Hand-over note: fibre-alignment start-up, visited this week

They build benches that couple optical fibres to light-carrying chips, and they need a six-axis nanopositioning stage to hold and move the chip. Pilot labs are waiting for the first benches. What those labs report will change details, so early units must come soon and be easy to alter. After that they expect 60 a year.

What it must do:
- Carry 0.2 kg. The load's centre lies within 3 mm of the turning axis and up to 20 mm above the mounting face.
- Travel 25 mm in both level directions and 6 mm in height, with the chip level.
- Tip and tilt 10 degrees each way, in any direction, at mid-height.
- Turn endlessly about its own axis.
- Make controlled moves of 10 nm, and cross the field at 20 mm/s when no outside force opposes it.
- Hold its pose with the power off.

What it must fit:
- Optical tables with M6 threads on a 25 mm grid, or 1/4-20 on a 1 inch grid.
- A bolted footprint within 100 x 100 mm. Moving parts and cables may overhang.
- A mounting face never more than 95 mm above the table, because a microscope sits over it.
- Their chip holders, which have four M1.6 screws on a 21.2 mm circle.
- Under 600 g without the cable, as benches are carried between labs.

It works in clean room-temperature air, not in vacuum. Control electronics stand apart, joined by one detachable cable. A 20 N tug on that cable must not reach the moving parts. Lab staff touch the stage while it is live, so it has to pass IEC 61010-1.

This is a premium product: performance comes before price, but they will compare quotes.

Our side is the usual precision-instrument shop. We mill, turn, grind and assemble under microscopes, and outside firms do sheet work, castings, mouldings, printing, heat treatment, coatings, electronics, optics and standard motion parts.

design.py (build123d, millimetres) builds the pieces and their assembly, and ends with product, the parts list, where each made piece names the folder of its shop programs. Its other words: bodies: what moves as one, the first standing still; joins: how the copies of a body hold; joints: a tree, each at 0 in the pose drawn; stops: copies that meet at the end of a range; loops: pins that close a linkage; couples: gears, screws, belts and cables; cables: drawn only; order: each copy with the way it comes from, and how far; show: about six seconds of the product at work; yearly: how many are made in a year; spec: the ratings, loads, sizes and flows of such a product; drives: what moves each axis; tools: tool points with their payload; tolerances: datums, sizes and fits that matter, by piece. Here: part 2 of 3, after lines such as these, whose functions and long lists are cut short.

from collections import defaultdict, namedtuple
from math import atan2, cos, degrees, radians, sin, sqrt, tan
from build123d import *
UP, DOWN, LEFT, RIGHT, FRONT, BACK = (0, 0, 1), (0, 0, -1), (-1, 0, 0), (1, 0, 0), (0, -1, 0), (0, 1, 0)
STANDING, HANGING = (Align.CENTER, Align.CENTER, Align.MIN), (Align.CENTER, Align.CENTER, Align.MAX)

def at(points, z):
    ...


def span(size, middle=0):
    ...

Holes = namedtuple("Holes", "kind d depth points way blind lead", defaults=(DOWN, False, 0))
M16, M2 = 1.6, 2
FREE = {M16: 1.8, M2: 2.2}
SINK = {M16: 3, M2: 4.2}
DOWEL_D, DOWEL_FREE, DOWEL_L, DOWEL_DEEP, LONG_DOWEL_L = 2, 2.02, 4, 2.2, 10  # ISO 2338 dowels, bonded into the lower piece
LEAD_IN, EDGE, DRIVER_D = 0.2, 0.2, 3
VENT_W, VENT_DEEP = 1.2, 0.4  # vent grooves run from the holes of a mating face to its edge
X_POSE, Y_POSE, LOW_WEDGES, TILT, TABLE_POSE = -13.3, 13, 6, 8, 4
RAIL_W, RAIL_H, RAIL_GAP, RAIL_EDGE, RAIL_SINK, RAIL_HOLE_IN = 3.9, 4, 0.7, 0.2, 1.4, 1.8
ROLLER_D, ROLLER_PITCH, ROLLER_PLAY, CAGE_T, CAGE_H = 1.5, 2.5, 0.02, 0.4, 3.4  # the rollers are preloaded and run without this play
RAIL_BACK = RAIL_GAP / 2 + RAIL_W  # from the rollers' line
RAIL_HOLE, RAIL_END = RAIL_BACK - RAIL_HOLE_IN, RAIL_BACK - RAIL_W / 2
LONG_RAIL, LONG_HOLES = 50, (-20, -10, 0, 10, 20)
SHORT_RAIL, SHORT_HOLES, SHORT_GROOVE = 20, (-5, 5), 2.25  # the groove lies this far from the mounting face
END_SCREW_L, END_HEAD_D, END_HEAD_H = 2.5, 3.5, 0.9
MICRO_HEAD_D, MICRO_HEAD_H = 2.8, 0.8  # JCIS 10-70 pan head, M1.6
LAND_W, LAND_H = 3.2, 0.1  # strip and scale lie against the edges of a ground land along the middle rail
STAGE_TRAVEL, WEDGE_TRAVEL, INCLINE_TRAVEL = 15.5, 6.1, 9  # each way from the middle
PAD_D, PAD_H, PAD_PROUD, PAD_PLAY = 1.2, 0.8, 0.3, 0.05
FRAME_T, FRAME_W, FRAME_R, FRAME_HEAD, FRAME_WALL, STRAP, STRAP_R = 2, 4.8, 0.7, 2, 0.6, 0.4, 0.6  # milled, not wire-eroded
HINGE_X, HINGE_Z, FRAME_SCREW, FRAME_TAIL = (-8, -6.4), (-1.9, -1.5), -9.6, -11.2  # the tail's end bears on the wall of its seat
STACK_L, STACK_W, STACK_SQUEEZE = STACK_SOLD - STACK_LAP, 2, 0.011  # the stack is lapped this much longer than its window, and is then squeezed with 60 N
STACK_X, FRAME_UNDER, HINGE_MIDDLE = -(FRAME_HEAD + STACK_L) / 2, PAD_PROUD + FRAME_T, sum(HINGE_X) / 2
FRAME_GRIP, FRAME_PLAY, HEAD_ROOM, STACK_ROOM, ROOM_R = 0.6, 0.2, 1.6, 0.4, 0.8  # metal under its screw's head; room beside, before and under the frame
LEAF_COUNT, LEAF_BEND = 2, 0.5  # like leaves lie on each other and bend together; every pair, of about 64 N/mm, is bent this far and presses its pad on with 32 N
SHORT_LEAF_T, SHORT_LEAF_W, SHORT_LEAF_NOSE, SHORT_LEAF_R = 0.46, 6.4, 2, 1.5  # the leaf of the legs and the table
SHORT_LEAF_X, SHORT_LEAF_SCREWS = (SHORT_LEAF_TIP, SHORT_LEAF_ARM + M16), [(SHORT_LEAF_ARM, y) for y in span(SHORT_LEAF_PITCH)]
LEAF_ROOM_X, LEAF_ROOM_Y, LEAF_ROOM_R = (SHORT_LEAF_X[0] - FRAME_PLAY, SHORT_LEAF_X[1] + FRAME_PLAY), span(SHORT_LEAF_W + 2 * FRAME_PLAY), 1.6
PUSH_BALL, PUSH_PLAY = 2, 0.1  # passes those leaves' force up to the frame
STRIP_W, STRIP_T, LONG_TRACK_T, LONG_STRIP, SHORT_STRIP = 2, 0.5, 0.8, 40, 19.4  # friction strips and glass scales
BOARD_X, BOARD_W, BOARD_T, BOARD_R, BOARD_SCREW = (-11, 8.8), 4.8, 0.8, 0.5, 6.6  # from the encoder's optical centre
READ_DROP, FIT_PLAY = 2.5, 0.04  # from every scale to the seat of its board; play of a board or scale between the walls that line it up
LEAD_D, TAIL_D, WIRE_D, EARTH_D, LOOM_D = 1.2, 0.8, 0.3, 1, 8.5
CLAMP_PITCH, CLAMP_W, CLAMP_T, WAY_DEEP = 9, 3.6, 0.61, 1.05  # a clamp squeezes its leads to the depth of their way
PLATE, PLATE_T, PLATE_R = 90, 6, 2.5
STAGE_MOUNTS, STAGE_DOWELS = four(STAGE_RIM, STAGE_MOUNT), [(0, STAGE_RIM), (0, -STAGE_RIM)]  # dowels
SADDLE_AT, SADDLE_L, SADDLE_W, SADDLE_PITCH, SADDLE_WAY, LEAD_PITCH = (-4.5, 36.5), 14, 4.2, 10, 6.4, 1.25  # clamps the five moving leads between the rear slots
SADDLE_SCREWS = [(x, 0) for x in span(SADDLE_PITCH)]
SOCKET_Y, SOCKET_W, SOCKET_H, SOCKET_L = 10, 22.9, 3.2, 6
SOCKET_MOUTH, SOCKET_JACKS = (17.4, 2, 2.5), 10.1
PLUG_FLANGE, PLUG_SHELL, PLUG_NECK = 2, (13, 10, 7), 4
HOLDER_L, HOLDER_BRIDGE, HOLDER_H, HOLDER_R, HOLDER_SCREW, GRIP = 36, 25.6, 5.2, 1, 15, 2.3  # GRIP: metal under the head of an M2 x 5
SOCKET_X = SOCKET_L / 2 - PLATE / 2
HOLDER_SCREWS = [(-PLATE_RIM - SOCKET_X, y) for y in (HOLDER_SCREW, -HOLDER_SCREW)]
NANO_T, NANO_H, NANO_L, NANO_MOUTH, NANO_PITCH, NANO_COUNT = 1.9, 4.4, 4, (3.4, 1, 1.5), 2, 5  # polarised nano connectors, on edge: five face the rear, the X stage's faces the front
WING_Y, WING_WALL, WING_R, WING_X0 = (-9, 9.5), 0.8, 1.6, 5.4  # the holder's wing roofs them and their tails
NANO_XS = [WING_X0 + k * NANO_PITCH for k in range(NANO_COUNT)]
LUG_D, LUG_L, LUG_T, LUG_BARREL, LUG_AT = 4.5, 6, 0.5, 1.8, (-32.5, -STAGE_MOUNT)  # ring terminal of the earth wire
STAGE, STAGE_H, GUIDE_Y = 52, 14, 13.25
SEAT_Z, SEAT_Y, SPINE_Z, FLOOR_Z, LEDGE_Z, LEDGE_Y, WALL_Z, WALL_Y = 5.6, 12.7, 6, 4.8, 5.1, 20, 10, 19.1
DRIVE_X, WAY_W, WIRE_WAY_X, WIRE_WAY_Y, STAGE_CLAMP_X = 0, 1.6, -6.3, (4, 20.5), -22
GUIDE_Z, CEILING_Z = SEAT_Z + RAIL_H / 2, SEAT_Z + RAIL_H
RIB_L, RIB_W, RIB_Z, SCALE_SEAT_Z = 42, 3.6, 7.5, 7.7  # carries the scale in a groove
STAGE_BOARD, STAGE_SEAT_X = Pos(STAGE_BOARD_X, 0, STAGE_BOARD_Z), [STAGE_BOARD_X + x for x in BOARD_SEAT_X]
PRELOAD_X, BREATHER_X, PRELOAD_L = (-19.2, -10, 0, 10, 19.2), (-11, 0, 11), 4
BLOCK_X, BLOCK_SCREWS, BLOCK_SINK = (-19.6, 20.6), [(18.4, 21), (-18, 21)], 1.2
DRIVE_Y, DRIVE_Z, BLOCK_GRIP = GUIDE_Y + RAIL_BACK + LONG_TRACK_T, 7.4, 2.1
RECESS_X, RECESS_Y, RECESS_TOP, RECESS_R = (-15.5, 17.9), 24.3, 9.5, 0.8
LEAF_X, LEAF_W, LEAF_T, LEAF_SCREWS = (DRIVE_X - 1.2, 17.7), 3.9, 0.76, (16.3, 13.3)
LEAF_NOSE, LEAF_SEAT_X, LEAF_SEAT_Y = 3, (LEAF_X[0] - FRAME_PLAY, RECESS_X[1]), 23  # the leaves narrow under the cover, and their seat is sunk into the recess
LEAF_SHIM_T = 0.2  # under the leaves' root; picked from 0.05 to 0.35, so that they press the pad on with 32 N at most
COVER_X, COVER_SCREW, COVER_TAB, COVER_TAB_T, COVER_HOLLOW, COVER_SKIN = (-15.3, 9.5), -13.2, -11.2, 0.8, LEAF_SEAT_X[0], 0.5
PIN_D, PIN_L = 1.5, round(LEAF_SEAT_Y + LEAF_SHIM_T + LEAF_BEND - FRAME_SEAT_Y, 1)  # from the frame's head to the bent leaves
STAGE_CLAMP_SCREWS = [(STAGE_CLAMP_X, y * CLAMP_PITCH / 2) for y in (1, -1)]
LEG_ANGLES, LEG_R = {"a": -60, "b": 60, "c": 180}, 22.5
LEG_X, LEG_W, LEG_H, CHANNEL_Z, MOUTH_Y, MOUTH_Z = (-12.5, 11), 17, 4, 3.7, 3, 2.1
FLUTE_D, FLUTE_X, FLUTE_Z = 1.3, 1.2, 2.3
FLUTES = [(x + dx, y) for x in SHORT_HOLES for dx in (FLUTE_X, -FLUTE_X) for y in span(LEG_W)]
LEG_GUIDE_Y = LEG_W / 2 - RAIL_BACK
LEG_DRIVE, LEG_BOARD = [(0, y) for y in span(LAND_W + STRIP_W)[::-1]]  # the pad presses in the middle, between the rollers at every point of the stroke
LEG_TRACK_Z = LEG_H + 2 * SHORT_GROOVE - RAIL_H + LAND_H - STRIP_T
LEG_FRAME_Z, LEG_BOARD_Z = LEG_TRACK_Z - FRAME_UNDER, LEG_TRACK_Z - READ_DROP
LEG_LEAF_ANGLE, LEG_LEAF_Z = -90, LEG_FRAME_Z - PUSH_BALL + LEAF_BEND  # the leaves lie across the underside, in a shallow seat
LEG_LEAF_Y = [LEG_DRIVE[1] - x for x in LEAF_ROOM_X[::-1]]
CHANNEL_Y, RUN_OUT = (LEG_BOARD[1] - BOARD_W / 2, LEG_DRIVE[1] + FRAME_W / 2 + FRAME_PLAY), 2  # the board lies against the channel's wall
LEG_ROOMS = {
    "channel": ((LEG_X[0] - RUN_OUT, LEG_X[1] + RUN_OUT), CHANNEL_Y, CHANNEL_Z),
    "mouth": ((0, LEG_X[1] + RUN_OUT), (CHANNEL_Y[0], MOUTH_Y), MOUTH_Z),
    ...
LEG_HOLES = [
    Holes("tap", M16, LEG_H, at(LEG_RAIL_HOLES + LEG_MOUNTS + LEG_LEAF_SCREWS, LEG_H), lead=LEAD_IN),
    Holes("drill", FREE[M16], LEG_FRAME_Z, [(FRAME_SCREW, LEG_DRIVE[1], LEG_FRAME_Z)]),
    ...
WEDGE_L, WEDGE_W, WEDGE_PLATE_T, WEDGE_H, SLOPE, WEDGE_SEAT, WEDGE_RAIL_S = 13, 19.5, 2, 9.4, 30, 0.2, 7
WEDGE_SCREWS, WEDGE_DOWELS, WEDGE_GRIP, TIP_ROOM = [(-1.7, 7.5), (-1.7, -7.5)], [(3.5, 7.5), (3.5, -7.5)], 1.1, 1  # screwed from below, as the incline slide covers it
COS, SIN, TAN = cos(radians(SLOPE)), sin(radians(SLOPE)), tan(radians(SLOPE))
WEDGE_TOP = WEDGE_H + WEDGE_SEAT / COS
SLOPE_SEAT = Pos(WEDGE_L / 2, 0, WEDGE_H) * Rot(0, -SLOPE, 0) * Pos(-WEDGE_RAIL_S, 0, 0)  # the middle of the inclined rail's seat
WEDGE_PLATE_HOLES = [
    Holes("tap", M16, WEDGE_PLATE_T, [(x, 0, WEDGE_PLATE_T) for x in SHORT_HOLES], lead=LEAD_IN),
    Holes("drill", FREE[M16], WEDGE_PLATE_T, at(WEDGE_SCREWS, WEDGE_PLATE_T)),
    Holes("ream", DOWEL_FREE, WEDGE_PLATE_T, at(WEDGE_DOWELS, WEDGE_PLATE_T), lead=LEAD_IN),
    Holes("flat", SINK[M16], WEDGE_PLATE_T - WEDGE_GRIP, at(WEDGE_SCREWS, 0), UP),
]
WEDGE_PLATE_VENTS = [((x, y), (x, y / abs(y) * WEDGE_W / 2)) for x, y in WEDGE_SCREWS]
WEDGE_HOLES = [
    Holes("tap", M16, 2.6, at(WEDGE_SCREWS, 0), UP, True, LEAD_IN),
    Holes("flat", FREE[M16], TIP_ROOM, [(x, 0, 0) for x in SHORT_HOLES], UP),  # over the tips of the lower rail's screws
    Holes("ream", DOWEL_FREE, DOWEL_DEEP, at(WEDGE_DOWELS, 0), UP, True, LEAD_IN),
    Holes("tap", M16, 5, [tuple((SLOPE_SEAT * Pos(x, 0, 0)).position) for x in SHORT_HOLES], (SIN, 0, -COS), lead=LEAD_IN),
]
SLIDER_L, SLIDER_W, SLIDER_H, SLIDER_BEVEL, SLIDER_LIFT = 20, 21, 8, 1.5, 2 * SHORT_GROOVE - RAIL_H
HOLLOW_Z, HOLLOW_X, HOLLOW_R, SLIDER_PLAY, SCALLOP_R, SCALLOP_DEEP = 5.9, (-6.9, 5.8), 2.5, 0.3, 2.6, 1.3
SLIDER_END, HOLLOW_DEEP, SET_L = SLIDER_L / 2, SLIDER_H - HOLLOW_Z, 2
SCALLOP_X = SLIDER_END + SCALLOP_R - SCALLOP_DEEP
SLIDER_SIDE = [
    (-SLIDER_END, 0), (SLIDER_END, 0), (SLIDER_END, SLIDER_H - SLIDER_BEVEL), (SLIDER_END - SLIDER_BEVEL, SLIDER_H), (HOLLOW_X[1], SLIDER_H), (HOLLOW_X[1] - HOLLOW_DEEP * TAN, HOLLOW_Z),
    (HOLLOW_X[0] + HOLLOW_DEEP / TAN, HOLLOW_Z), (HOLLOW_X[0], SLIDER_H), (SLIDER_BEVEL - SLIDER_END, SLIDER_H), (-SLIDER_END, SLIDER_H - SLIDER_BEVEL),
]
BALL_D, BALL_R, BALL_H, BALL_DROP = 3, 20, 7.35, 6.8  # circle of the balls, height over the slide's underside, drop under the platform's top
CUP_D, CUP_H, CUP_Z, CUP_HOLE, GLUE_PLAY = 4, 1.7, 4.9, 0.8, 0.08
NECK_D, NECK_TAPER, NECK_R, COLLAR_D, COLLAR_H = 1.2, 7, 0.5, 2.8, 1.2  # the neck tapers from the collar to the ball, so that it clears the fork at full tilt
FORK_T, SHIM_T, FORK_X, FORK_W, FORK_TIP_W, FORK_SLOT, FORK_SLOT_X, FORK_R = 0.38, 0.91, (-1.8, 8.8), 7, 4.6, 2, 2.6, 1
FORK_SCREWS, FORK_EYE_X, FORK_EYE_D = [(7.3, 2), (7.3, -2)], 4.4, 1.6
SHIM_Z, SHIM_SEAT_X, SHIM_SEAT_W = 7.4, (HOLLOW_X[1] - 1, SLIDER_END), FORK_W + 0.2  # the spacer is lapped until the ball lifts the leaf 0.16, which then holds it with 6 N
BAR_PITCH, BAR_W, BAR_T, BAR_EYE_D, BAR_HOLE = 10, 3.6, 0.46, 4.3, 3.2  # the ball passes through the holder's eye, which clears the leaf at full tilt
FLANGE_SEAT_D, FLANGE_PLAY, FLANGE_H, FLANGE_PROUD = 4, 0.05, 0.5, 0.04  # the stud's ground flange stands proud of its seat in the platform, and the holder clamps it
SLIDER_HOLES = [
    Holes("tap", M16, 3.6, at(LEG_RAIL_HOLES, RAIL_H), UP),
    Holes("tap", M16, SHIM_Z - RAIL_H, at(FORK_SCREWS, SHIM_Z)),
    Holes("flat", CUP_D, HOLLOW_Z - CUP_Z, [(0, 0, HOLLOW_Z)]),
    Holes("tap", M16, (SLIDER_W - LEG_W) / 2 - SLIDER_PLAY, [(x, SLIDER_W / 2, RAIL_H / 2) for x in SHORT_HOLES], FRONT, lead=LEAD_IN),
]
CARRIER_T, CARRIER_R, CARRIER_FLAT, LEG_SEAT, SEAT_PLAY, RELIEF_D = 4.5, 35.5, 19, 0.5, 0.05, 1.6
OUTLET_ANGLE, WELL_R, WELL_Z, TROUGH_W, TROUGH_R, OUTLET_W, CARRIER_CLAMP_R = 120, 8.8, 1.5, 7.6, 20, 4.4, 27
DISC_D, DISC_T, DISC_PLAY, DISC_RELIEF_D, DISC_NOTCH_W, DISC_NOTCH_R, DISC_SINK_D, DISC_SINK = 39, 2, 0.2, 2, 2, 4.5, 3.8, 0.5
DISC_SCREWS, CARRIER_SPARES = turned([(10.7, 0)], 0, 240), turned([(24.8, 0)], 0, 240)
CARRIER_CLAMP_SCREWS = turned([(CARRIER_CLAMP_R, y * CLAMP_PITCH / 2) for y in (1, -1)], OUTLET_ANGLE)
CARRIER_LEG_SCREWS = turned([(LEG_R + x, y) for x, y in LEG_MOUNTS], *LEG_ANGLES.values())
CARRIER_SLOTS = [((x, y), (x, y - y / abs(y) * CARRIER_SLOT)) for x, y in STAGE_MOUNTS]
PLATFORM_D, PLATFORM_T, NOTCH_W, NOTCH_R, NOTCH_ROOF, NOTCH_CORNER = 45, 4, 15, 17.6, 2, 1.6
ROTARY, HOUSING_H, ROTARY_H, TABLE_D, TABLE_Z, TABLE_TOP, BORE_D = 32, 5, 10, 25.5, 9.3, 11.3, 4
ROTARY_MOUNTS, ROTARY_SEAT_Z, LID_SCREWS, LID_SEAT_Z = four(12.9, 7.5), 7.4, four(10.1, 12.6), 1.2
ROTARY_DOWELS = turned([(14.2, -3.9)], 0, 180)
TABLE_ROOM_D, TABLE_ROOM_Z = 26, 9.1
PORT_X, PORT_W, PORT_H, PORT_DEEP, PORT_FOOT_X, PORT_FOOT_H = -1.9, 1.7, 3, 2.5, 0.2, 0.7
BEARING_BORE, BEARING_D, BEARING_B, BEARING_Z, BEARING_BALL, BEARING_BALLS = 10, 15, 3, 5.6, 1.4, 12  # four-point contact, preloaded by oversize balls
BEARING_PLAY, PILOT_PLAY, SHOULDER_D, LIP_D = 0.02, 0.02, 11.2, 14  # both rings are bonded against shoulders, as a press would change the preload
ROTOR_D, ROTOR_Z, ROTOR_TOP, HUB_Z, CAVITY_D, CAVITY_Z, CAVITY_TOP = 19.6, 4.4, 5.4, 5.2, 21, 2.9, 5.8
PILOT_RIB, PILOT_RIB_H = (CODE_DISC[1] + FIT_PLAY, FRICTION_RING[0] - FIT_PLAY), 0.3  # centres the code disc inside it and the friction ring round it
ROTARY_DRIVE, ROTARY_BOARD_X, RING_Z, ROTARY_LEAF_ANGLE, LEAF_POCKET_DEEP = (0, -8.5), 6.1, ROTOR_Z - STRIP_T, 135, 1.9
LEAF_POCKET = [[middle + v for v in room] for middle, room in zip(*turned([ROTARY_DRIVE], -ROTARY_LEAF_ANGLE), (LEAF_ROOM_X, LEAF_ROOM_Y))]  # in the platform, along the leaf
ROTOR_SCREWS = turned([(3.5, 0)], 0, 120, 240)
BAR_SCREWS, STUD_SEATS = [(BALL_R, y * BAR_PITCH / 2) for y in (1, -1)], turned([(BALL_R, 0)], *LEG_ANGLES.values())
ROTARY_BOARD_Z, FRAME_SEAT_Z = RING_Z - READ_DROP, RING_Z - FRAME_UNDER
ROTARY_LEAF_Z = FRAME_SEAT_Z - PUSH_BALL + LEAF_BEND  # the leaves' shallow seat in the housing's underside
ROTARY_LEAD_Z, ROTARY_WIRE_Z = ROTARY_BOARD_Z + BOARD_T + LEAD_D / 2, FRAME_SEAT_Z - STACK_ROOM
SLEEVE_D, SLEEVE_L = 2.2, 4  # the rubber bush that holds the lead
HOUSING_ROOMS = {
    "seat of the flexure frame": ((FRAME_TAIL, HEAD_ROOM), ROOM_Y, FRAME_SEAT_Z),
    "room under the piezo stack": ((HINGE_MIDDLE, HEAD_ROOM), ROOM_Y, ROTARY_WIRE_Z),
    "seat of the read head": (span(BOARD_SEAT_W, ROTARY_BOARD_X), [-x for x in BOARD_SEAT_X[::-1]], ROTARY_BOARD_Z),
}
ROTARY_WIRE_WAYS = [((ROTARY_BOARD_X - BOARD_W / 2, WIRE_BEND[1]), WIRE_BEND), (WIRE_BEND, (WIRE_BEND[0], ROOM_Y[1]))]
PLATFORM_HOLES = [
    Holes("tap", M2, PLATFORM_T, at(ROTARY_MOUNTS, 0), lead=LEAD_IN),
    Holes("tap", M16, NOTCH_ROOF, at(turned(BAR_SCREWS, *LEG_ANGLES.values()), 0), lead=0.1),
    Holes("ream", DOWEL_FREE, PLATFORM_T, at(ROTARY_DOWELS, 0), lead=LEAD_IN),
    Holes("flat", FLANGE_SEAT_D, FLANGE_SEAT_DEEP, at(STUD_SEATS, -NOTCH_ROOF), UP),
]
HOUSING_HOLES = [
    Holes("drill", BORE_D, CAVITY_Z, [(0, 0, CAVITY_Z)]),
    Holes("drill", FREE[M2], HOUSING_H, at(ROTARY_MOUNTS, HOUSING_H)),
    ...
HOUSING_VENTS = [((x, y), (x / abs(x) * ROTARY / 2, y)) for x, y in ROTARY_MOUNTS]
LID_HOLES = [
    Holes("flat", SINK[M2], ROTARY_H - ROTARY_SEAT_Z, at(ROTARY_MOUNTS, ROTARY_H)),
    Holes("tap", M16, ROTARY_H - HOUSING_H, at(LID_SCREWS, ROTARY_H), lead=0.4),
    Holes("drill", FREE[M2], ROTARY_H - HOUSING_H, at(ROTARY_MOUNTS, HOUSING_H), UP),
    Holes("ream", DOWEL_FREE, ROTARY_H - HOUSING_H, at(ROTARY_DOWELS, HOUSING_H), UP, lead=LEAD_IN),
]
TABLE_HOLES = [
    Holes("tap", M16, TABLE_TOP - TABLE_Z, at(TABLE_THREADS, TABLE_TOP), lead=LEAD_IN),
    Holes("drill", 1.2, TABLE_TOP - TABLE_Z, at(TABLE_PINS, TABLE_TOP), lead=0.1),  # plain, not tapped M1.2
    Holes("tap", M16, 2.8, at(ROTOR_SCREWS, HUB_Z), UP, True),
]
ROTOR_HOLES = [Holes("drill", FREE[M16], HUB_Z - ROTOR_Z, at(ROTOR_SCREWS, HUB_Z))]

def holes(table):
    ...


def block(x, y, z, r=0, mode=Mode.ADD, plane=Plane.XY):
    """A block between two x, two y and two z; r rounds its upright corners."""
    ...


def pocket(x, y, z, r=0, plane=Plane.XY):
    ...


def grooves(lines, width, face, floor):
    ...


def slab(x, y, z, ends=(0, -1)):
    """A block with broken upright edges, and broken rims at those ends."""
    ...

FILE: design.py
def make_leg_base():
    with BuildPart() as base:
        block(LEG_X, span(LEG_W), (0, LEG_H))
        for x, y, floor in LEG_ROOMS.values():
            pocket(x, y, (floor, LEG_H), ROOM_R)
        pocket(LEAF_ROOM_Y, (LEG_LEAF_Y[0] - RUN_OUT, LEG_LEAF_Y[1]), (0, LEG_LEAF_Z), LEAF_ROOM_R)
        with BuildSketch(Plane.XY.offset(LEG_H)):
            with Locations(*FLUTES):
                Circle(FLUTE_D / 2)
        extrude(amount=FLUTE_Z - LEG_H, mode=Mode.SUBTRACT)
        holes(LEG_HOLES)
    return base.part


def make_wedge_plate():
    with BuildPart() as plate:
        slab(span(WEDGE_L), span(WEDGE_W), (0, WEDGE_PLATE_T), [-1])
        grooves(WEDGE_PLATE_VENTS, VENT_W, WEDGE_PLATE_T, WEDGE_PLATE_T - VENT_DEEP)
        holes(WEDGE_PLATE_HOLES)
    return plate.part


def make_wedge():
    slope = Plane(SLOPE_SEAT)
    with BuildPart() as wedge:
        slab(span(WEDGE_L), span(WEDGE_W), (0, WEDGE_TOP), [0])
        split(bisect_by=slope.offset(WEDGE_SEAT), keep=Keep.BOTTOM)
        pocket(span(SHORT_RAIL), span(2 * (RAIL_W + SEAT_PLAY)), (0, WEDGE_SEAT), plane=slope)
        pocket((SHORT_HOLES[1], SHORT_RAIL / 2), span(VENT_W), (-VENT_DEEP, 0), plane=slope)
        holes(WEDGE_HOLES)
    return wedge.part


def make_incline_slide():
    with BuildPart() as slide:
        with BuildSketch(Plane.XZ) as side:
            Polygon(*SLIDER_SIDE, align=None)
            fillet(side.vertices().filter_by_position(Axis.Y, HOLLOW_Z - 0.1, HOLLOW_Z + 0.1), HOLLOW_R)
        extrude(amount=SLIDER_W / 2, both=True)
        pocket(span(SLIDER_L), (-LEG_W / 2, LEG_W / 2 + SLIDER_PLAY), (0, RAIL_H))
        pocket(SHIM_SEAT_X, span(SHIM_SEAT_W), (SHIM_Z, SLIDER_H))
        with Locations((SCALLOP_X, 0, 0)):
            Cylinder(SCALLOP_R, SLIDER_H, align=STANDING, mode=Mode.SUBTRACT)
        holes(SLIDER_HOLES)
    return slide.part


CUP_APEX = BALL_H - CUP_Z - BALL_D / 2 * sqrt(2)  # of the 90 degree cone that the ball lies in


def make_ball_seat():
    r = (CUP_D - GLUE_PLAY) / 2
    with BuildPart() as seat:
        with BuildSketch(Plane.XZ):
            Polygon((CUP_HOLE / 2, 0), (r, 0), (r, CUP_H - EDGE), (r - EDGE, CUP_H), (CUP_H - CUP_APEX, CUP_H), (CUP_HOLE / 2, CUP_APEX + CUP_HOLE / 2), align=None)
        revolve(axis=Axis.Z)
    return seat.part


STUD_H = BALL_DROP - NOTCH_ROOF - FLANGE_PROUD  # from the ball's centre to the flange


def make_ball_stud():
    with BuildPart() as stud:
        with BuildSketch(Plane.XZ) as half:
            Circle(BALL_D / 2)
            with Locations((0, STUD_H - COLLAR_H)):
                Trapezoid(NECK_D, STUD_H - COLLAR_H, 90 - NECK_TAPER, rotation=180, align=(Align.CENTER, Align.MIN))
            with Locations((0, STUD_H)):
                Rectangle(COLLAR_D, COLLAR_H, align=(Align.CENTER, Align.MAX))
                Rectangle(FLANGE_SEAT_D - FLANGE_PLAY, FLANGE_H, align=(Align.CENTER, Align.MIN))
            split(bisect_by=Plane.YZ)
            fillet([v for v in half.vertices() if 0.01 < v.X < NECK_D], NECK_R)
        revolve(axis=Axis.Z)
    return stud.part


def make_ball_holder():
    with BuildPart() as holder:
        with BuildSketch():
            SlotCenterToCenter(BAR_PITCH, BAR_W, rotation=90)
            Circle(BAR_EYE_D / 2)
            Circle(BAR_HOLE / 2, mode=Mode.SUBTRACT)
            with GridLocations(0, BAR_PITCH, 1, 2):
                Circle(FREE[M16] / 2, mode=Mode.SUBTRACT)
        extrude(amount=BAR_T)
    return holder.part


def make_ball_leaf():
    tip, heel = FORK_X
    with BuildPart() as leaf:
        with BuildSketch() as outline:
            Polygon((tip, -FORK_TIP_W / 2), (HOLLOW_X[1], -FORK_W / 2), (heel, -FORK_W / 2), (heel, FORK_W / 2), (HOLLOW_X[1], FORK_W / 2), (tip, FORK_TIP_W / 2), align=None)
            fillet(outline.vertices().group_by(Axis.X)[-1], FORK_R)
            with Locations((tip, 0)):
                SlotOverall(2 * (FORK_SLOT_X - tip), FORK_SLOT, mode=Mode.SUBTRACT)
            with Locations((FORK_EYE_X, 0)):
                Circle(FORK_EYE_D / 2, mode=Mode.SUBTRACT)
            with Locations(*FORK_SCREWS):
                Circle(FREE[M16] / 2, mode=Mode.SUBTRACT)
        extrude(amount=FORK_T)
    return leaf.part

def make_leaf_spacer():
    with BuildPart() as spacer:
        with BuildSketch():
            with Locations(((HOLLOW_X[1] + FORK_X[1]) / 2, 0)):
                RectangleRounded(FORK_X[1] - HOLLOW_X[1], FORK_W, FORK_R)
            with Locations(*FORK_SCREWS):
                Circle(FREE[M16] / 2, mode=Mode.SUBTRACT)
        extrude(amount=SHIM_T)
    return spacer.part


def make_platform():
    with BuildPart() as platform:
        Cylinder(PLATFORM_D / 2, PLATFORM_T, align=HANGING)
        chamfer(platform.edges().filter_by(GeomType.CIRCLE), EDGE)
        Hole(BORE_D / 2)
        with BuildSketch(Plane.XY.offset(-PLATFORM_T)):
            with PolarLocations(NOTCH_R, 3, LEG_ANGLES["a"]):
                RectangleRounded(NOTCH_W, NOTCH_W, NOTCH_CORNER, align=(Align.MIN, Align.CENTER))
        extrude(amount=PLATFORM_T - NOTCH_ROOF, mode=Mode.SUBTRACT)
        pocket(*LEAF_POCKET, (-LEAF_POCKET_DEEP, 0), LEAF_ROOM_R, Plane.XY.rotated((0, 0, ROTARY_LEAF_ANGLE)))
        holes(PLATFORM_HOLES)
    return platform.part


def make_rotary_housing():
    with BuildPart() as housing:
        slab(span(ROTARY), span(ROTARY), (0, HOUSING_H))
        with Locations((0, 0, CAVITY_Z)):
            Cylinder(CAVITY_D / 2, HOUSING_H, align=STANDING, mode=Mode.SUBTRACT)
        for x, y, floor in HOUSING_ROOMS.values():
            pocket(x, y, (floor, HOUSING_H), ROOM_R)
        grooves(ROTARY_WIRE_WAYS, VENT_W, CAVITY_Z, ROTARY_WIRE_Z)
        grooves(HOUSING_VENTS, VENT_W, 0, VENT_DEEP)
        pocket(*LEAF_POCKET, (0, ROTARY_LEAF_Z), LEAF_ROOM_R, Plane.XY.rotated((0, 0, ROTARY_LEAF_ANGLE)))
        holes(HOUSING_HOLES)
    return housing.part


def make_rotary_lid():
    seat, lip = (BEARING_D + BEARING_PLAY) / 2, BEARING_Z + BEARING_B
    with BuildPart() as lid:
        slab(span(ROTARY), span(ROTARY), (HOUSING_H, ROTARY_H))
        with BuildSketch(Plane.XZ):
            Polygon((0, HOUSING_H), (CAVITY_D / 2, HOUSING_H), (CAVITY_D / 2, CAVITY_TOP), (seat + LEAD_IN, CAVITY_TOP), (seat, CAVITY_TOP + LEAD_IN), (seat, lip), (LIP_D / 2, lip),
                    (LIP_D / 2, TABLE_ROOM_Z), (TABLE_ROOM_D / 2, TABLE_ROOM_Z), (TABLE_ROOM_D / 2, ROTARY_H), (0, ROTARY_H), align=None)
        revolve(axis=Axis.Z, mode=Mode.SUBTRACT)
        grooves([((PORT_X, PORT_DEEP - PORT_W / 2 - ROTARY / 2), (PORT_X, -ROTARY / 2))], PORT_W, HOUSING_H, HOUSING_H + PORT_H)
        pocket((PORT_X - PORT_W / 2, PORT_FOOT_X), span(2 * PORT_DEEP, -ROTARY / 2), (HOUSING_H, HOUSING_H + PORT_FOOT_H), PORT_W / 2)
        holes(LID_HOLES)
    return lid.part


def make_rotary_table():
    hub, bore, r, seat = (BEARING_BORE - BEARING_PLAY) / 2, BORE_D / 2, TABLE_D / 2, BEARING_Z + BEARING_B
    with BuildPart() as table:
        with BuildSketch(Plane.XZ):
            Polygon((bore, HUB_Z), (hub - LEAD_IN, HUB_Z), (hub, HUB_Z + LEAD_IN), (hub, seat), (SHOULDER_D / 2, seat), (SHOULDER_D / 2, TABLE_Z), (r, TABLE_Z),
                    (r, TABLE_TOP - EDGE), (r - EDGE, TABLE_TOP), (bore, TABLE_TOP), align=None)
        revolve(axis=Axis.Z)
        holes(TABLE_HOLES)
    return table.part


def make_rotor_disc():
    recess = (BEARING_BORE + PILOT_PLAY) / 2
    with BuildPart() as disc:
        with BuildSketch(Plane.XZ):
            Polygon((BORE_D / 2, ROTOR_Z), (ROTOR_D / 2, ROTOR_Z), (ROTOR_D / 2, ROTOR_TOP), (SHOULDER_D / 2, ROTOR_TOP), (SHOULDER_D / 2, BEARING_Z), (recess, BEARING_Z),
                    (recess, HUB_Z), (BORE_D / 2, HUB_Z), align=None)
            with Locations((PILOT_RIB[0] / 2, ROTOR_Z)):
                Rectangle((PILOT_RIB[1] - PILOT_RIB[0]) / 2, PILOT_RIB_H, align=(Align.MIN, Align.MAX))
        revolve(axis=Axis.Z)
        holes(ROTOR_HOLES)
    return disc.part


def make_read_head_board():
    with BuildPart() as board:
        block(BOARD_X, span(BOARD_W), (0, BOARD_T), BOARD_R)
        with Locations((BOARD_SCREW, 0)):
            Hole(FREE[M16] / 2)
    return board.part


# ================================================================ bought pieces
def rail(length, across, under, screws, tracks, ends, land=0):
    """A rail along x with its V grooves at z = 0, its mounting face at -under and its counterbores on top."""
    top = RAIL_H - under
    with BuildPart() as piece:
        with BuildSketch(Plane.YZ) as section:
            with Locations((sum(across) / 2, top - RAIL_H / 2)):
                Rectangle(across[1] - across[0], RAIL_H)
            chamfer(section.vertices(), RAIL_EDGE)
            if land:
                with Locations(*[(y, top) for y in across]):
                    Rectangle(across[1] - across[0] - land, 2 * LAND_H, mode=Mode.SUBTRACT)
            with Locations(*[(y, 0) for y in tracks]):
                Rectangle(ROLLER_D + ROLLER_PLAY, ROLLER_D + ROLLER_PLAY, rotation=45, mode=Mode.SUBTRACT)
        extrude(amount=length / 2, both=True)
        holes([Holes("flat", SINK[M16], RAIL_SINK, at(screws, top)), Holes("drill", FREE[M16], RAIL_H, at(screws, top))])
        holes([Holes("flat", M16, END_SCREW_L + 0.6, [(-way[0] * length / 2, y, top - RAIL_H / 2) for y in ends], way) for way in (LEFT, RIGHT)])
    return piece.part


def make_long_rail():
    return rail(LONG_RAIL, (-RAIL_BACK, -RAIL_GAP / 2), RAIL_H / 2, [(x, -RAIL_HOLE) for x in LONG_HOLES], [0], [-RAIL_END])


def make_short_rail():
    return rail(SHORT_RAIL, (-RAIL_BACK, -RAIL_GAP / 2), SHORT_GROOVE, [(x, -RAIL_HOLE) for x in SHORT_HOLES], [0], [-RAIL_END])


def make_middle_rail():
    return rail(SHORT_RAIL, (-RAIL_W, RAIL_W), SHORT_GROOVE, [(x, 0) for x in SHORT_HOLES], span(2 * LEG_GUIDE_Y), span(RAIL_W), LAND_W)


def make_cage(length):
    """A steel strip with crossed rollers, and a block at each end that meets the rails' end screws."""
    count = int((length - 2) / ROLLER_PITCH + 0.4)
    with BuildPart() as cage:
        Box(length, CAGE_T, CAGE_H)
        for k in range(count):
            with Locations(((k - (count - 1) / 2) * ROLLER_PITCH, 0, 0)):
                Cylinder(ROLLER_D / 2, ROLLER_D - 0.1, rotation=(45 if k % 2 else -45, 0, 0))
        with GridLocations(length - CAGE_T, 0, 2, 1):
            Box(CAGE_T, ROLLER_D - 0.1, ROLLER_D - 0.1, rotation=(45, 0, 0))
    return cage.part


def shank(d, length):
    with BuildPart() as piece:
        Cylinder(d / 2, length, align=HANGING)
        chamfer(piece.edges().sort_by(Axis.Z)[0], 0.12 * d)
    add(piece.part)


def hexagon_socket(flats, top, depth):
    with BuildSketch(Plane.XY.offset(top)) as outline:
        RegularPolygon(flats / 2, 6, major_radius=False)
    extrude(outline.sketch, -depth, mode=Mode.SUBTRACT)


def make_pan_screw(d, length, head=MICRO_HEAD_D, high=MICRO_HEAD_H):
    with BuildPart() as screw:
        Cylinder(head / 2, high, align=STANDING)
        chamfer(screw.edges().sort_by(Axis.Z)[-1], high / 4)
        shank(d, length)
        for plane in (Plane.XZ, Plane.YZ):  # the cross recess
            with BuildSketch(plane):
                Polygon((-0.9, high), (-0.3, 0.1), (0.3, 0.1), (0.9, high), align=None)
            extrude(amount=0.22, both=True, mode=Mode.SUBTRACT)
    return screw.part


def make_cap_screw(length):
    with BuildPart() as screw:  # ISO 4762, M2
        Cylinder(1.9, M2, align=STANDING)
        chamfer(screw.edges().sort_by(Axis.Z)[-1], 0.15)
        shank(M2, length)
        hexagon_socket(1.5, M2, 1.1)
    return screw.part


def make_set_screw(d, length, flats):
    with BuildPart() as screw:  # ISO 4026
        shank(d, length)
        hexagon_socket(flats, 0, d / 2)
    return screw.part


def make_dowel(d, length):
    with BuildPart() as dowel:  # ISO 2338
        Cylinder(d / 2, length, align=STANDING)
        chamfer(dowel.edges().filter_by(GeomType.CIRCLE), d / 10)
    return dowel.part


def make_pressure_pin():
    with BuildPart() as pin:
        Cylinder(PIN_D / 2, PIN_L, align=STANDING)
        fillet(pin.edges().filter_by(GeomType.CIRCLE), PIN_D / 3)
    return pin.part


def make_pressure_ball():
    with BuildPart() as ball:
        Sphere(PUSH_BALL / 2)
    return ball.part


def make_piezo_stack():
    with BuildPart() as stack:
        Box(STACK_L, STACK_W, STACK_W)
    return stack.part


def make_friction_pad():
    with BuildPart() as pad:
        Cylinder(PAD_D / 2, PAD_H, align=HANGING)
        fillet(pad.edges().sort_by(Axis.Z)[-1], PAD_D / 4)
    return pad.part


def make_strip(length, thick=STRIP_T):
    with BuildPart() as strip:
        Box(length, STRIP_W, thick, align=STANDING)
    return strip.part


def make_ring(inner, outer):
    with BuildPart() as ring:
        Cylinder(outer / 2, STRIP_T, align=STANDING)
        Hole(inner / 2)
    return ring.part


BALL_CIRCLE = (BEARING_BORE + BEARING_D) / 2


def make_bearing_ring(inner, outer):
    """A ring whose raceway is a pointed arch: two arcs, which touch the balls at 35 degrees."""
    arc = BEARING_BALL * 0.54
    across, along = [(arc - BEARING_BALL / 2) * f(radians(35)) for f in (cos, sin)]
    middle = BALL_CIRCLE / 2 + (across if inner == BEARING_BORE else -across)
    with BuildSketch() as raceway:
        with Locations((middle, BEARING_B / 2 - along)):
            Circle(arc)
        with Locations((middle, BEARING_B / 2 + along)):
            Circle(arc, mode=Mode.INTERSECT)
    with BuildPart() as ring:
        with BuildSketch(Plane.XZ) as section:
            with Locations(((inner + outer) / 4, BEARING_B / 2)):
                Rectangle((outer - inner) / 2, BEARING_B)
            chamfer(section.vertices(), 0.15)
            add(raceway, mode=Mode.SUBTRACT)
        revolve(axis=Axis.Z)
    return ring.part


def make_bearing_balls():
    with BuildPart() as balls:
        with BuildSketch(Plane.XZ):
            with Locations((BALL_CIRCLE / 2, BEARING_B / 2 + BEARING_BALL * 0.2)):
                Rectangle(BEARING_BALL * 0.35, BEARING_BALL * 0.8)
        revolve(axis=Axis.Z)
        with Locations((0, 0, BEARING_B / 2)):
            with PolarLocations(BALL_CIRCLE / 2, BEARING_BALLS):
                Sphere(BEARING_BALL / 2)
    return balls.part


JACK_DEEP = 3
SOCKET_JACK_POINTS = [(-SOCKET_L / 2, y, SOCKET_H / 2) for y in span(2 * SOCKET_JACKS)]


def make_lead_bush():
    with BuildPart() as bush:
        Cylinder(SLEEVE_D / 2, SLEEVE_L, align=HANGING)
        Cylinder(SLEEVE_D * 0.7, SLEEVE_D / 2, align=STANDING)
        Hole(LEAD_D / 2)
    return bush.part


def make_earth_lug():
    with BuildPart() as lug:
        with BuildSketch():
            Circle(LUG_D / 2)
            Rectangle(LUG_L, LUG_BARREL, align=(Align.MIN, Align.CENTER))
            Circle(FREE[M2] / 2, mode=Mode.SUBTRACT)
            with PolarLocations(FREE[M2] / 2, 6):  # the gaps between its locking teeth
                Rectangle(LUG_T * 2, LUG_T, mode=Mode.SUBTRACT)
        extrude(amount=LUG_T)
        with BuildSketch(Plane.YZ.offset(LUG_L)):
            with Locations((0, LUG_BARREL / 2 + LUG_T / 2)):
                Circle(LUG_BARREL / 2)
        extrude(amount=-LUG_L / 2)
    return lug.part


def make_socket():
    with BuildPart() as socket:  # Nano-D, MIL-DTL-32139; the mouth's D shape keys the plug
        block(span(SOCKET_L), span(SOCKET_W), (0, SOCKET_H))
        with BuildSketch(Plane.YZ.offset(-SOCKET_L / 2)):
            with Locations((0, SOCKET_H / 2)):
                Trapezoid(*SOCKET_MOUTH[:2], 75)
        extrude(amount=SOCKET_MOUTH[2], mode=Mode.SUBTRACT)
        holes([Holes("flat", M16, JACK_DEEP, SOCKET_JACK_POINTS, RIGHT)])
    return socket.part


def make_lead_socket():
    with BuildPart() as socket:  # polarised nano connector; the mouth faces +y, and its shape keys the plug
        block(span(NANO_T), (-NANO_L, 0), span(NANO_H))
        with BuildSketch(Plane.XZ):
            Trapezoid(*NANO_MOUTH[:2], 75, rotation=90)
        extrude(amount=NANO_MOUTH[2], mode=Mode.SUBTRACT)
    return socket.part


def make_lead_plug():
    with BuildPart() as plug:
        block(span(NANO_T), (0, NANO_L), span(NANO_H))
        with BuildSketch(Plane.XZ):
            Trapezoid(NANO_MOUTH[0] - FIT_PLAY, NANO_MOUTH[1] - FIT_PLAY, 75, rotation=90)
        extrude(amount=NANO_MOUTH[2] - EDGE)
    return plug.part


def make_plug():
    wide, high, long = PLUG_SHELL
    with BuildPart() as plug:
        block((-PLUG_FLANGE, 0), span(SOCKET_W), span(SOCKET_H))
        block(span(wide), span(high), (-PLUG_FLANGE - long, -PLUG_FLANGE), high / 3, plane=Plane.YZ)
        with BuildSketch(Plane.YZ.offset(-PLUG_FLANGE - long)):
            Circle(high / 2 - EDGE)
        extrude(amount=-PLUG_NECK)
        with BuildSketch(Plane.YZ):
            Trapezoid(SOCKET_MOUTH[0] - EDGE, SOCKET_MOUTH[1] - EDGE, 75)
        extrude(amount=SOCKET_MOUTH[2] - EDGE)
        holes([Holes("drill", FREE[M16], PLUG_FLANGE, [(0, y, 0) for y in span(2 * SOCKET_JACKS)], LEFT)])
    return plug.part


# ================================================================ where each copy sits, and the order of assembly
places, bodies, order, joins, joints, couples, stops, loops, drives, cables = defaultdict(list), defaultdict(list), [], [], [], [], [], [], [], []
FLIP, HALF_TURN = Rot(180, 0, 0), Rot(0, 0, 180)


def point(frame, *xyz):
    return [round(v, 4) for v in (frame * Pos(*xyz)).position]


def heading(frame, way):
    return [round(v, 6) for v in (frame * Pos(*way)).position - frame.position]


def facing(frame, xyz, way):
    """A place whose z points that way."""
    return frame * Plane(xyz, z_dir=way).location


def fit(piece, body, *spots):
    """Places copies of a piece on a body, and gives their names."""
    first = len(places[piece]) + 1
    places[piece] += spots
    names = [f"{piece}-{first + k}" for k in range(len(spots))]
    bodies[body] += names
    return names


def put(copies, frame=None, way=UP, travel=15):
    return {"put": copies, "from": heading(frame, way), "travel": travel} if frame else {"put": copies}


def steered(copies, frame, *moves):
    """Copies that leave their place by those moves, and come in the other way round."""
    return {"put": copies, "path": [heading(frame, move) for move in moves]}


def screws(piece, body, frame, points, way=UP):
    """Screws that bear at those points and come from that way."""
    return put(fit(piece, body, *[facing(frame, p, way) for p in points]), frame, way, 12)


def dowels(body, host, frame, points, piece="Dowel"):
    pins = fit(piece, body, *[frame * Pos(*p) for p in points])
    joins.extend([pin, host, "glue"] for pin in pins)
    return put(pins, frame)


def group(name, *steps):
    order.append({"group": name, "steps": list(steps)})
    return ["@" + name]


def bonded(piece, body, host, spot, way):
    copy = fit(piece, body, spot)
    joins.append([copy[0], host, "glue"])
    return put(copy, spot, way, 8)


def fit_drive(axis, body, contact, screw="Screw M1.6x2.5", grip=FRAME_GRIP):
    """A flexure frame with its stack and pad, screwed on from behind; gives the steps and the stack. A jig draws the head forward to let the stack in."""
    frame = fit("Flexure frame", body, contact)
    stack = bonded("Piezo stack", body, frame[0], contact * Pos(STACK_X, 0, FRAME_T / 2 - FRAME_UNDER), UP)
    pad = bonded("Friction pad", body, frame[0], contact, UP)
    return [put(group(f"{axis} drive", put(frame), stack, pad), contact), screws(screw, body, contact, [(FRAME_SCREW, 0, -FRAME_UNDER - grip)], DOWN)], stack["put"][0]


def fit_leaves(piece, body, seat, thick, points):
    """Leaves laid on each other, and the screws that draw them down to their seat."""
    return [*[put(fit(piece, body, seat * Pos(0, 0, k * thick)), seat) for k in range(LEAF_COUNT)],
            *[screws("Screw M1.6x4", body, seat, [p]) for p in at(points, LEAF_COUNT * thick)]]


def fit_short_leaf(body, contact, angle):
    """The ball under a drive's pad, and the leaves that press on it."""
    ball = contact * Pos(0, 0, -FRAME_UNDER - PUSH_BALL / 2)
    seat = ball * Pos(0, 0, LEAF_BEND - PUSH_BALL / 2) * Rot(0, 0, angle) * FLIP
    return [put(fit("Pressure ball", body, ball), seat), *fit_leaves("Short preload leaf", body, seat, SHORT_LEAF_T, SHORT_LEAF_SCREWS)]


def fit_board(body, seat):
    """A read head with its lead, against the wall of its seat. Its screw joins the lead's screen to the metal."""
    return [put(fit("Read head board", body, seat), seat), screws("Screw M1.6x2", body, seat, [(BOARD_SCREW, 0, BOARD_T)])]


Rails = namedtuple("Rails", "copies steps ends")


def fit_rails(piece, body, frame, spots, closed):
    """Rails with their screws, and with the end screws of the closed end; those of the other end wait until the slide is on."""
    length, under = (LONG_RAIL, RAIL_H / 2) if piece == "Long rail" else (SHORT_RAIL, SHORT_GROOVE)
    line, ends = (0, span(RAIL_W)) if piece == "Middle rail" else (-RAIL_HOLE, [-RAIL_END])
    holes_x = LONG_HOLES if piece == "Long rail" else SHORT_HOLES
    rails = fit(piece, body, *[frame * spot for spot in spots])
    way = heading(spots[0], UP)
    tips = [point(spot, 0, y, RAIL_H / 2 - under)[1:] for spot in spots for y in ends]
    end_screws = {end: screws("Rail end screw", body, frame, [(end[0] * length / 2, *tip) for tip in tips], end) for end in (LEFT, RIGHT)}
    held = screws("Screw M1.6x5", body, frame, [point(spot, x, line, RAIL_H - under - RAIL_SINK) for spot in spots for x in holes_x], way)
    return Rails(rails, [put(rails, frame, way), held, end_screws[closed]], end_screws)


def fit_guide(axis, fixed, frame, piece, y, z, pose, travel, still, moving, slide, groove=1):
    """The slide joint and its two cages, which roll half its way and end it between the rails' end screws; gives the steps that roll the slide on.
    The fixed rails' grooves open outward (1) or inward (-1). The cages mirror each other, so both have the same rollers to bear the pad's force."""
    way = heading(frame, RIGHT)
    joints.append({"name": axis, "type": "slide", "on": fixed, "moves": axis, "at": point(frame, pose, 0, z), "axis": way, "range": [-travel - pose, travel - pose]})
    cages, steps = [], []
    for k, (side, turn) in enumerate(((1, HALF_TURN), (-1, Location()))):
        name = f"{axis} cage {k + 1}"
        cages += fit(piece, name, frame * Pos(pose / 2, side * y, z) * turn)
        steps.append(steered(cages[k:], frame, (0, side * groove * ROLLER_D, 0), (0, 0, 15)))
        joints.append({"name": name, "type": "slide", "on": fixed, "moves": name, "at": point(frame, pose / 2, side * y, z), "axis": way, "range": [(-travel - pose) / 2, (travel - pose) / 2]})
        couples.append({"follows": name, "drive": axis, "ratio": 0.5, "between": [cages[k], moving.copies[k % len(moving.copies)]], "unit": True})
    stops.append({"joint": axis, "at": travel - pose, "between": [cages[0], moving.ends[LEFT]["put"][0]]})
    stops.append({"joint": axis, "at": -travel - pose, "between": [cages[0], moving.ends[RIGHT]["put"][0]]})
    return [*steps, put(slide, frame, RIGHT, round(4.5 * travel + 10)), still.ends[RIGHT], moving.ends[LEFT]]


def fit_stage(axis, fixed, host, base, pose):
    """An X or Y stage; gives its slide."""
    slide = base * Pos(pose, 0, 0)
    contact = base * Plane((DRIVE_X, DRIVE_Y, DRIVE_Z), RIGHT, FRONT).location
    outside = base * Plane((0, RECESS_Y, DRIVE_Z), RIGHT, BACK).location
    motor, stack = fit_drive(axis, fixed, contact, "Screw M1.6x4", BLOCK_GRIP)
    drive = group(f"{axis} drive block", put(fit("Drive housing", fixed, base)), *motor)
    still = fit_rails("Long rail", fixed, base, [Pos(0, GUIDE_Y, GUIDE_Z), Pos(0, -GUIDE_Y, GUIDE_Z) * HALF_TURN], LEFT)
    lower = group(
        f"{axis} base", put(fit("Stage base", fixed, base)), put(drive, base), screws("Screw M1.6x6", fixed, base, at(BLOCK_SCREWS, BLOCK_SINK), DOWN),
        *fit_board(fixed, base * STAGE_BOARD),
        put(fit("Lead clamp", fixed, base * Pos(STAGE_CLAMP_X, 0, SPINE_Z)), base), screws("Screw M1.6x3", fixed, base, at(STAGE_CLAMP_SCREWS, SPINE_Z + CLAMP_T)), *still.steps)
    order.extend([dowels(fixed, host, base, at(STAGE_DOWELS, -DOWEL_L / 2)), put(lower, base), screws("Cap screw M2x5", fixed, base, at(STAGE_MOUNTS, GRIP))])
    top = fit("Stage slide", axis, slide)
    moving = fit_rails("Long rail", axis, slide, [Pos(0, GUIDE_Y, GUIDE_Z) * FLIP, Pos(0, -GUIDE_Y, GUIDE_Z) * FLIP * HALF_TURN], RIGHT)
    strip = bonded("Long friction strip", axis, moving.copies[0], contact * Pos(pose - DRIVE_X, 0, 0), DOWN)
    upper = group(f"{axis} slide", put(top), *moving.steps, strip, bonded("Long scale", axis, top[0], slide * Pos(0, 0, SCALE_SEAT_Z - STRIP_T), DOWN))
    order.extend(fit_guide(axis, fixed, base, "Long cage", GUIDE_Y, GUIDE_Z, pose, STAGE_TRAVEL, still, moving, upper))
    order.append(screws("Set screw M2x4", axis, slide, [(x, -GUIDE_Y - RAIL_BACK - PRELOAD_L, GUIDE_Z) for x in PRELOAD_X], FRONT))
    order.extend([
        put(fit("Pressure pin", fixed, facing(contact, (0, 0, -FRAME_UNDER), DOWN)), outside),
        put(fit("Leaf shim", fixed, outside * Pos(0, 0, LEAF_SEAT_Y - RECESS_Y)), outside),
        *fit_leaves("Preload leaf", fixed, outside * Pos(0, 0, LEAF_SEAT_Y + LEAF_SHIM_T - RECESS_Y), LEAF_T, [(x, 0) for x in LEAF_SCREWS]),
        put(fit("Drive cover", fixed, outside), outside), screws("Screw M1.6x2.5", fixed, outside, [(COVER_SCREW, 0, COVER_TAB_T)])])
    drives.append({"joint": axis, "by": [stack, strip["put"][0]], "rated": 3, "peak": 3.8, "speed": 20})
    return top[0]


def fit_leg_base(leg, frame):
    """The fixed half of a wedge stage, built aside."""
    motor, stack = fit_drive(f"wedge {leg}", "y", frame * Pos(*LEG_DRIVE, LEG_TRACK_Z))
    still = fit_rails("Short rail", "y", frame, [Pos(0, LEG_GUIDE_Y, LEG_H + SHORT_GROOVE) * HALF_TURN, Pos(0, -LEG_GUIDE_Y, LEG_H + SHORT_GROOVE)], LEFT)
    return group(f"leg base {leg}", put(fit("Leg base", "y", frame)), *motor, *fit_board("y", frame * Pos(*LEG_BOARD, LEG_BOARD_Z)), *still.steps), still, stack


def fit_incline(leg, foot, pose):
    """The wedge, and the slide on its slope, built and preloaded aside; gives the group and the slide's place."""
    wedge, incline, slope = f"wedge {leg}", f"incline {leg}", foot * SLOPE_SEAT
    still = fit_rails("Middle rail", wedge, slope, [Pos(0, 0, SHORT_GROOVE)], LEFT)
    climb = (BALL_RADII[leg] - LEG_R - pose - SLOPE_SEAT.position.X + (SLIDER_LIFT + BALL_H) * SIN) / COS
    slide = slope * Pos(climb, 0, SLIDER_LIFT)
    body = fit("Incline slide", incline, slide)
    moving = fit_rails("Short rail", incline, slide, [Pos(0, LEG_GUIDE_Y, RAIL_H - SHORT_GROOVE) * FLIP, Pos(0, -LEG_GUIDE_Y, RAIL_H - SHORT_GROOVE) * FLIP * HALF_TURN], RIGHT)
    upper = group(incline, put(body), *moving.steps, bonded("Ball seat", incline, body[0], slide * Pos(0, 0, CUP_Z), UP))
    guide = fit_guide(incline, wedge, slope, "Incline cage", LEG_GUIDE_Y, SHORT_GROOVE, climb, INCLINE_TRAVEL, still, moving, upper)
    preload = screws("Set screw M1.6x2", incline, slide, [(x, LEG_W / 2 + SET_L, RAIL_H / 2) for x in SHORT_HOLES], BACK)
    return group(wedge, put(fit("Wedge", wedge, foot)), *still.steps, *guide, preload), slide


def fit_leg(leg, frame, pose, still, stack):
    """All that moves with a wedge, rolled on to its base, and the leaves that then press the drive on; gives the steps and the incline slide's place."""
    wedge, plate = f"wedge {leg}", frame * Pos(pose, 0, LEG_H + 2 * SHORT_GROOVE)
    carrier = fit("Wedge plate", wedge, plate)
    moving = fit_rails("Middle rail", wedge, plate, [Pos(0, 0, -SHORT_GROOVE) * FLIP], RIGHT)
    strip, scale = [bonded(piece, wedge, moving.copies[0], frame * Pos(pose, y, LEG_TRACK_Z), DOWN) for piece, y in (("Short friction strip", LEG_DRIVE[1]), ("Short scale", LEG_BOARD[1]))]
    incline, slide = fit_incline(leg, plate * Pos(0, 0, WEDGE_PLATE_T), pose)
    upper = group(f"upper leg {leg}", put(carrier), *moving.steps, strip, scale, dowels(wedge, carrier[0], plate, at(WEDGE_DOWELS, 0)),
                  put(incline, plate), screws("Screw M1.6x3", wedge, plate, at(WEDGE_SCREWS, WEDGE_PLATE_T - WEDGE_GRIP), DOWN))
    guide = fit_guide(wedge, "y", frame, "Wedge cage", LEG_GUIDE_Y, LEG_H + SHORT_GROOVE, pose, WEDGE_TRAVEL, still, moving, upper, -1)
    drives.append({"joint": wedge, "by": [stack, strip["put"][0]], "rated": 3, "peak": 3.8, "speed": 15})
    return [*guide, *fit_short_leaf("y", frame * Pos(*LEG_DRIVE, LEG_TRACK_Z), LEG_LEAF_ANGLE)], slide

BALL_RADII = {"a": BALL_R, "b": BALL_R * (1.5 * cos(radians(TILT)) - 0.5), "c": BALL_R}
WEDGE_POSES = {"a": LOW_WEDGES, "b": LOW_WEDGES - 1.5 * BALL_R * (sin(radians(TILT)) / TAN + 1 - cos(radians(TILT))), "c": LOW_WEDGES}
WORLD = Location()
X_BASE = Pos(0, 0, PLATE_T)
Y_BASE = X_BASE * Pos(X_POSE, 0, STAGE_H) * Rot(0, 0, -90)
CARRIER = Pos(X_POSE, Y_POSE, PLATE_T + 2 * STAGE_H)
LEGS = {leg: CARRIER * Rot(0, 0, angle) * Pos(LEG_R, 0, CARRIER_T - LEG_SEAT) for leg, angle in LEG_ANGLES.items()}
SOCKET = Pos(SOCKET_X, SOCKET_Y, PLATE_T)
LUG, SADDLE = Pos(*LUG_AT, PLATE_T) * Rot(0, 0, 90), Pos(*SADDLE_AT, PLATE_T)
NANOS = [SOCKET * Pos(x, WING_Y[1], NANO_H / 2) for x in NANO_XS[::-1]] + [SOCKET * Pos(NANO_XS[0], WING_Y[0], NANO_H / 2) * HALF_TURN]
PLUG = SOCKET * Pos(-SOCKET_L / 2, 0, SOCKET_H / 2)

inlet = group("inlet", put(fit("Socket holder", "base", SOCKET)), bonded("Socket", "base", "Socket holder-1", SOCKET, DOWN),
              *[bonded("Lead socket", "base", "Socket holder-1", mouth, DOWN) for mouth in NANOS])
order += [
    put(fit("Base plate", "base", WORLD)),
    put(inlet, WORLD),
    screws("Cap screw M2x5", "base", SOCKET, at(HOLDER_SCREWS, GRIP)),
    put(fit("Earth lug", "base", LUG), WORLD),
    screws("Screw M2x4", "base", LUG, [(0, 0, LUG_T)]),
]
x_slide = fit_stage("x", "base", "Base plate-1", X_BASE, X_POSE)
y_slide = fit_stage("y", "x", x_slide, Y_BASE, -Y_POSE)

leg_bases = {leg: fit_leg_base(leg, frame) for leg, frame in LEGS.items()}
upper_legs = {leg: fit_leg(leg, frame, WEDGE_POSES[leg], *leg_bases[leg][1:]) for leg, frame in LEGS.items()}
OUTLET = CARRIER * Rot(0, 0, OUTLET_ANGLE)
carrier = group(
    "carrier", put(fit("Carrier plate", "y", CARRIER)), *[put(base[0], WORLD) for base in leg_bases.values()],
    screws("Screw M1.6x5", "y", CARRIER, at(CARRIER_LEG_SCREWS, BLOCK_SINK), DOWN),
    put(fit("Lead clamp", "y", OUTLET * Pos(CARRIER_CLAMP_R, 0, CARRIER_T)), WORLD),
    screws("Screw M1.6x3", "y", CARRIER, at(CARRIER_CLAMP_SCREWS, CARRIER_T + CLAMP_T)),
    put(fit("Cable cover", "y", CARRIER * Pos(0, 0, CARRIER_T)), WORLD),
    screws("Screw M2x4", "y", CARRIER, at(DISC_SCREWS, CARRIER_T + DISC_T - DISC_SINK)),
    *[step for steps, _ in upper_legs.values() for step in steps])
order += [dowels("y", y_slide, CARRIER, at(STAGE_DOWELS, -DOWEL_L / 2)), put(carrier, WORLD)]
for (x, y), (_, inner) in CARRIER_SLOTS:  # a screw that a leg overhangs goes in along its slot
    screw = fit("Cap screw M2x5", "y", CARRIER * Pos(x, y, GRIP))
    order.append(steered(screw, WORLD, (0, 0, 5.5), (0, inner - y, 0), (0, 0, 25)) if x > 0 else put(screw, WORLD, UP, 25))
SLIDES = {leg: slide for leg, (_, slide) in upper_legs.items()}
BALLS = {leg: point(slide, 0, 0, BALL_H) for leg, slide in SLIDES.items()}
PLATFORM = (Pos(X_POSE, Y_POSE, BALLS["a"][2]) * Rot(0, 0, LEG_ANGLES["b"]) * Pos(-BALL_R / 2, 0, 0) * Rot(0, -TILT, 0)
            * Pos(BALL_R / 2, 0, BALL_DROP) * Rot(0, 0, -LEG_ANGLES["b"]))

holders = []
for leg, angle in LEG_ANGLES.items():
    side = PLATFORM * Rot(0, 0, angle)
    holders += [put(fit("Ball stud", "platform", side * Pos(BALL_R, 0, -BALL_DROP)), side, DOWN), put(fit("Ball holder", "platform", side * Pos(BALL_R, 0, -NOTCH_ROOF - BAR_T)), side, DOWN),
                screws("Screw M1.6x2", "platform", side, at(BAR_SCREWS, -NOTCH_ROOF - BAR_T), DOWN)]
platform = group("platform", put(fit("Platform", "platform", PLATFORM)), *holders, dowels("platform", "Platform-1", PLATFORM, at(ROTARY_DOWELS, 1 - PLATFORM_T), "Long dowel"))
order.append(put(platform, WORLD, UP, 25))
for leg, slide in SLIDES.items():
    body, top = f"incline {leg}", slide * Pos(0, 0, SHIM_Z)
    leaf = fit("Ball leaf", body, top * Pos(0, 0, SHIM_T))
    order += [put(fit("Leaf spacer", body, top), top, RIGHT), put(leaf, top, RIGHT), screws("Screw M1.6x4", body, top, at(FORK_SCREWS, SHIM_T + FORK_T))]

TABLE = PLATFORM * Rot(0, 0, TABLE_POSE)
ROTARY_CONTACT, ROTARY_BOARD = PLATFORM * Pos(*ROTARY_DRIVE, RING_Z), PLATFORM * Pos(ROTARY_BOARD_X, 0, ROTARY_BOARD_Z) * Rot(0, 0, -90)
BEARING = PLATFORM * Pos(0, 0, BEARING_Z)
# The code disc is bonded last, and trued within its rib while the table turns in its own bearing. The controller maps the error that is left.
lid = group(
    "lid", put(fit("Rotary lid", "platform", PLATFORM)),
    put(fit("Bearing outer ring", "platform", BEARING) + fit("Bearing balls", "platform", BEARING) + fit("Bearing inner ring", "table", BEARING), PLATFORM, DOWN),
    put(fit("Rotary table", "table", TABLE), PLATFORM), put(fit("Rotor disc", "table", TABLE), PLATFORM, DOWN), screws("Screw M1.6x3", "table", TABLE, at(ROTOR_SCREWS, ROTOR_Z), DOWN),
    *[bonded(piece, "table", "Rotor disc-1", TABLE * Pos(0, 0, RING_Z), DOWN) for piece in ("Friction ring", "Code disc")])
joins += [["Bearing outer ring-1", "Rotary lid-1", "glue"], ["Bearing inner ring-1", "Rotary table-1", "glue"]]
motor, stack = fit_drive("table", "platform", ROTARY_CONTACT)
rotary = group(
    "rotary stage", put(fit("Rotary housing", "platform", PLATFORM)), *motor, *fit_board("platform", ROTARY_BOARD),
    bonded("Lead bush", "platform", "Rotary housing-1", facing(PLATFORM, (ROTARY_BOARD_X, ROTARY / 2, ROTARY_LEAD_Z), BACK), UP),
    put(lid, PLATFORM), screws("Screw M1.6x8", "platform", PLATFORM, at(LID_SCREWS, LID_SEAT_Z), DOWN), *fit_short_leaf("platform", ROTARY_CONTACT, ROTARY_LEAF_ANGLE))
order += [
    put(rotary, PLATFORM),
    screws("Cap screw M2x10", "platform", PLATFORM, at(ROTARY_MOUNTS, ROTARY_SEAT_Z)),
    *[put(fit("Lead plug", "base", mouth), mouth, BACK, 2) for mouth in NANOS],
    put(fit("Lead saddle", "base", SADDLE), WORLD),
    screws("Cap screw M2x5", "base", SADDLE, at(SADDLE_SCREWS, GRIP)),
    put(fit("Plug", "base", PLUG), WORLD, LEFT),
    screws("Screw M1.6x4", "base", PLUG, [(-PLUG_FLANGE, y, 0) for y in span(2 * SOCKET_JACKS)], LEFT),
]
joints += [
    {"name": "ball a", "type": "ball", "on": "incline a", "moves": "platform", "at": BALLS["a"], "axis": heading(PLATFORM, UP), "range": {"tilt": [-11, 19], "lean": [-8, 22], "turn": [-3, 3]}},
    {"name": "table", "type": "hinge", "on": "platform", "moves": "table", "at": point(PLATFORM, 0, 0, TABLE_TOP), "axis": heading(PLATFORM, UP)},
]
loops += [{"type": "ball", "between": [f"incline {leg}", "platform"], "at": BALLS[leg], "axis": heading(PLATFORM, UP)} for leg in "bc"]
drives.append({"joint": "table", "by": [stack, "Friction ring-1"], "rated": 0.025, "peak": 0.032, "speed": 45})


# ================================================================ leads
def run(body, frame, *stations):
    return [[body, point(frame, *xyz), heading(frame, Vector(way).normalized())] for xyz, way in stations]


def cable(d, finish, through):
    cables.append({"d": d, "finish": finish, "through": through})


def to_plug(k):
    """The k-th moving lead swings in under the saddle, runs along the X base, inside the table screw's washer, and turns into its plug. Two lie over the other three."""
    x, (plug_x, plug_y, plug_z) = SADDLE_AT[0] + (2 - k) * LEAD_PITCH, point(NANOS[k], 0, NANO_L, 0)
    lane, z, low, (front, rear) = STAGE / 2 + 1.1 + LEAD_PITCH * (0, 1, 2, 1, 2)[k], PLATE_T + (1, 2.6)[k // 3], PLATE_T + WAY_DEEP / 2, span(SADDLE_W + 2, SADDLE_AT[1])
    return run("base", WORLD, ((-14, 51 - LEAD_PITCH * k, 9), (1, -0.5, -0.25)), ((x, rear, low), FRONT), ((x, front, low), FRONT), ((x - front + lane, lane, z), LEFT),
               ((plug_x + lane - plug_y, lane, z), LEFT), ((plug_x, plug_y, plug_z), FRONT))
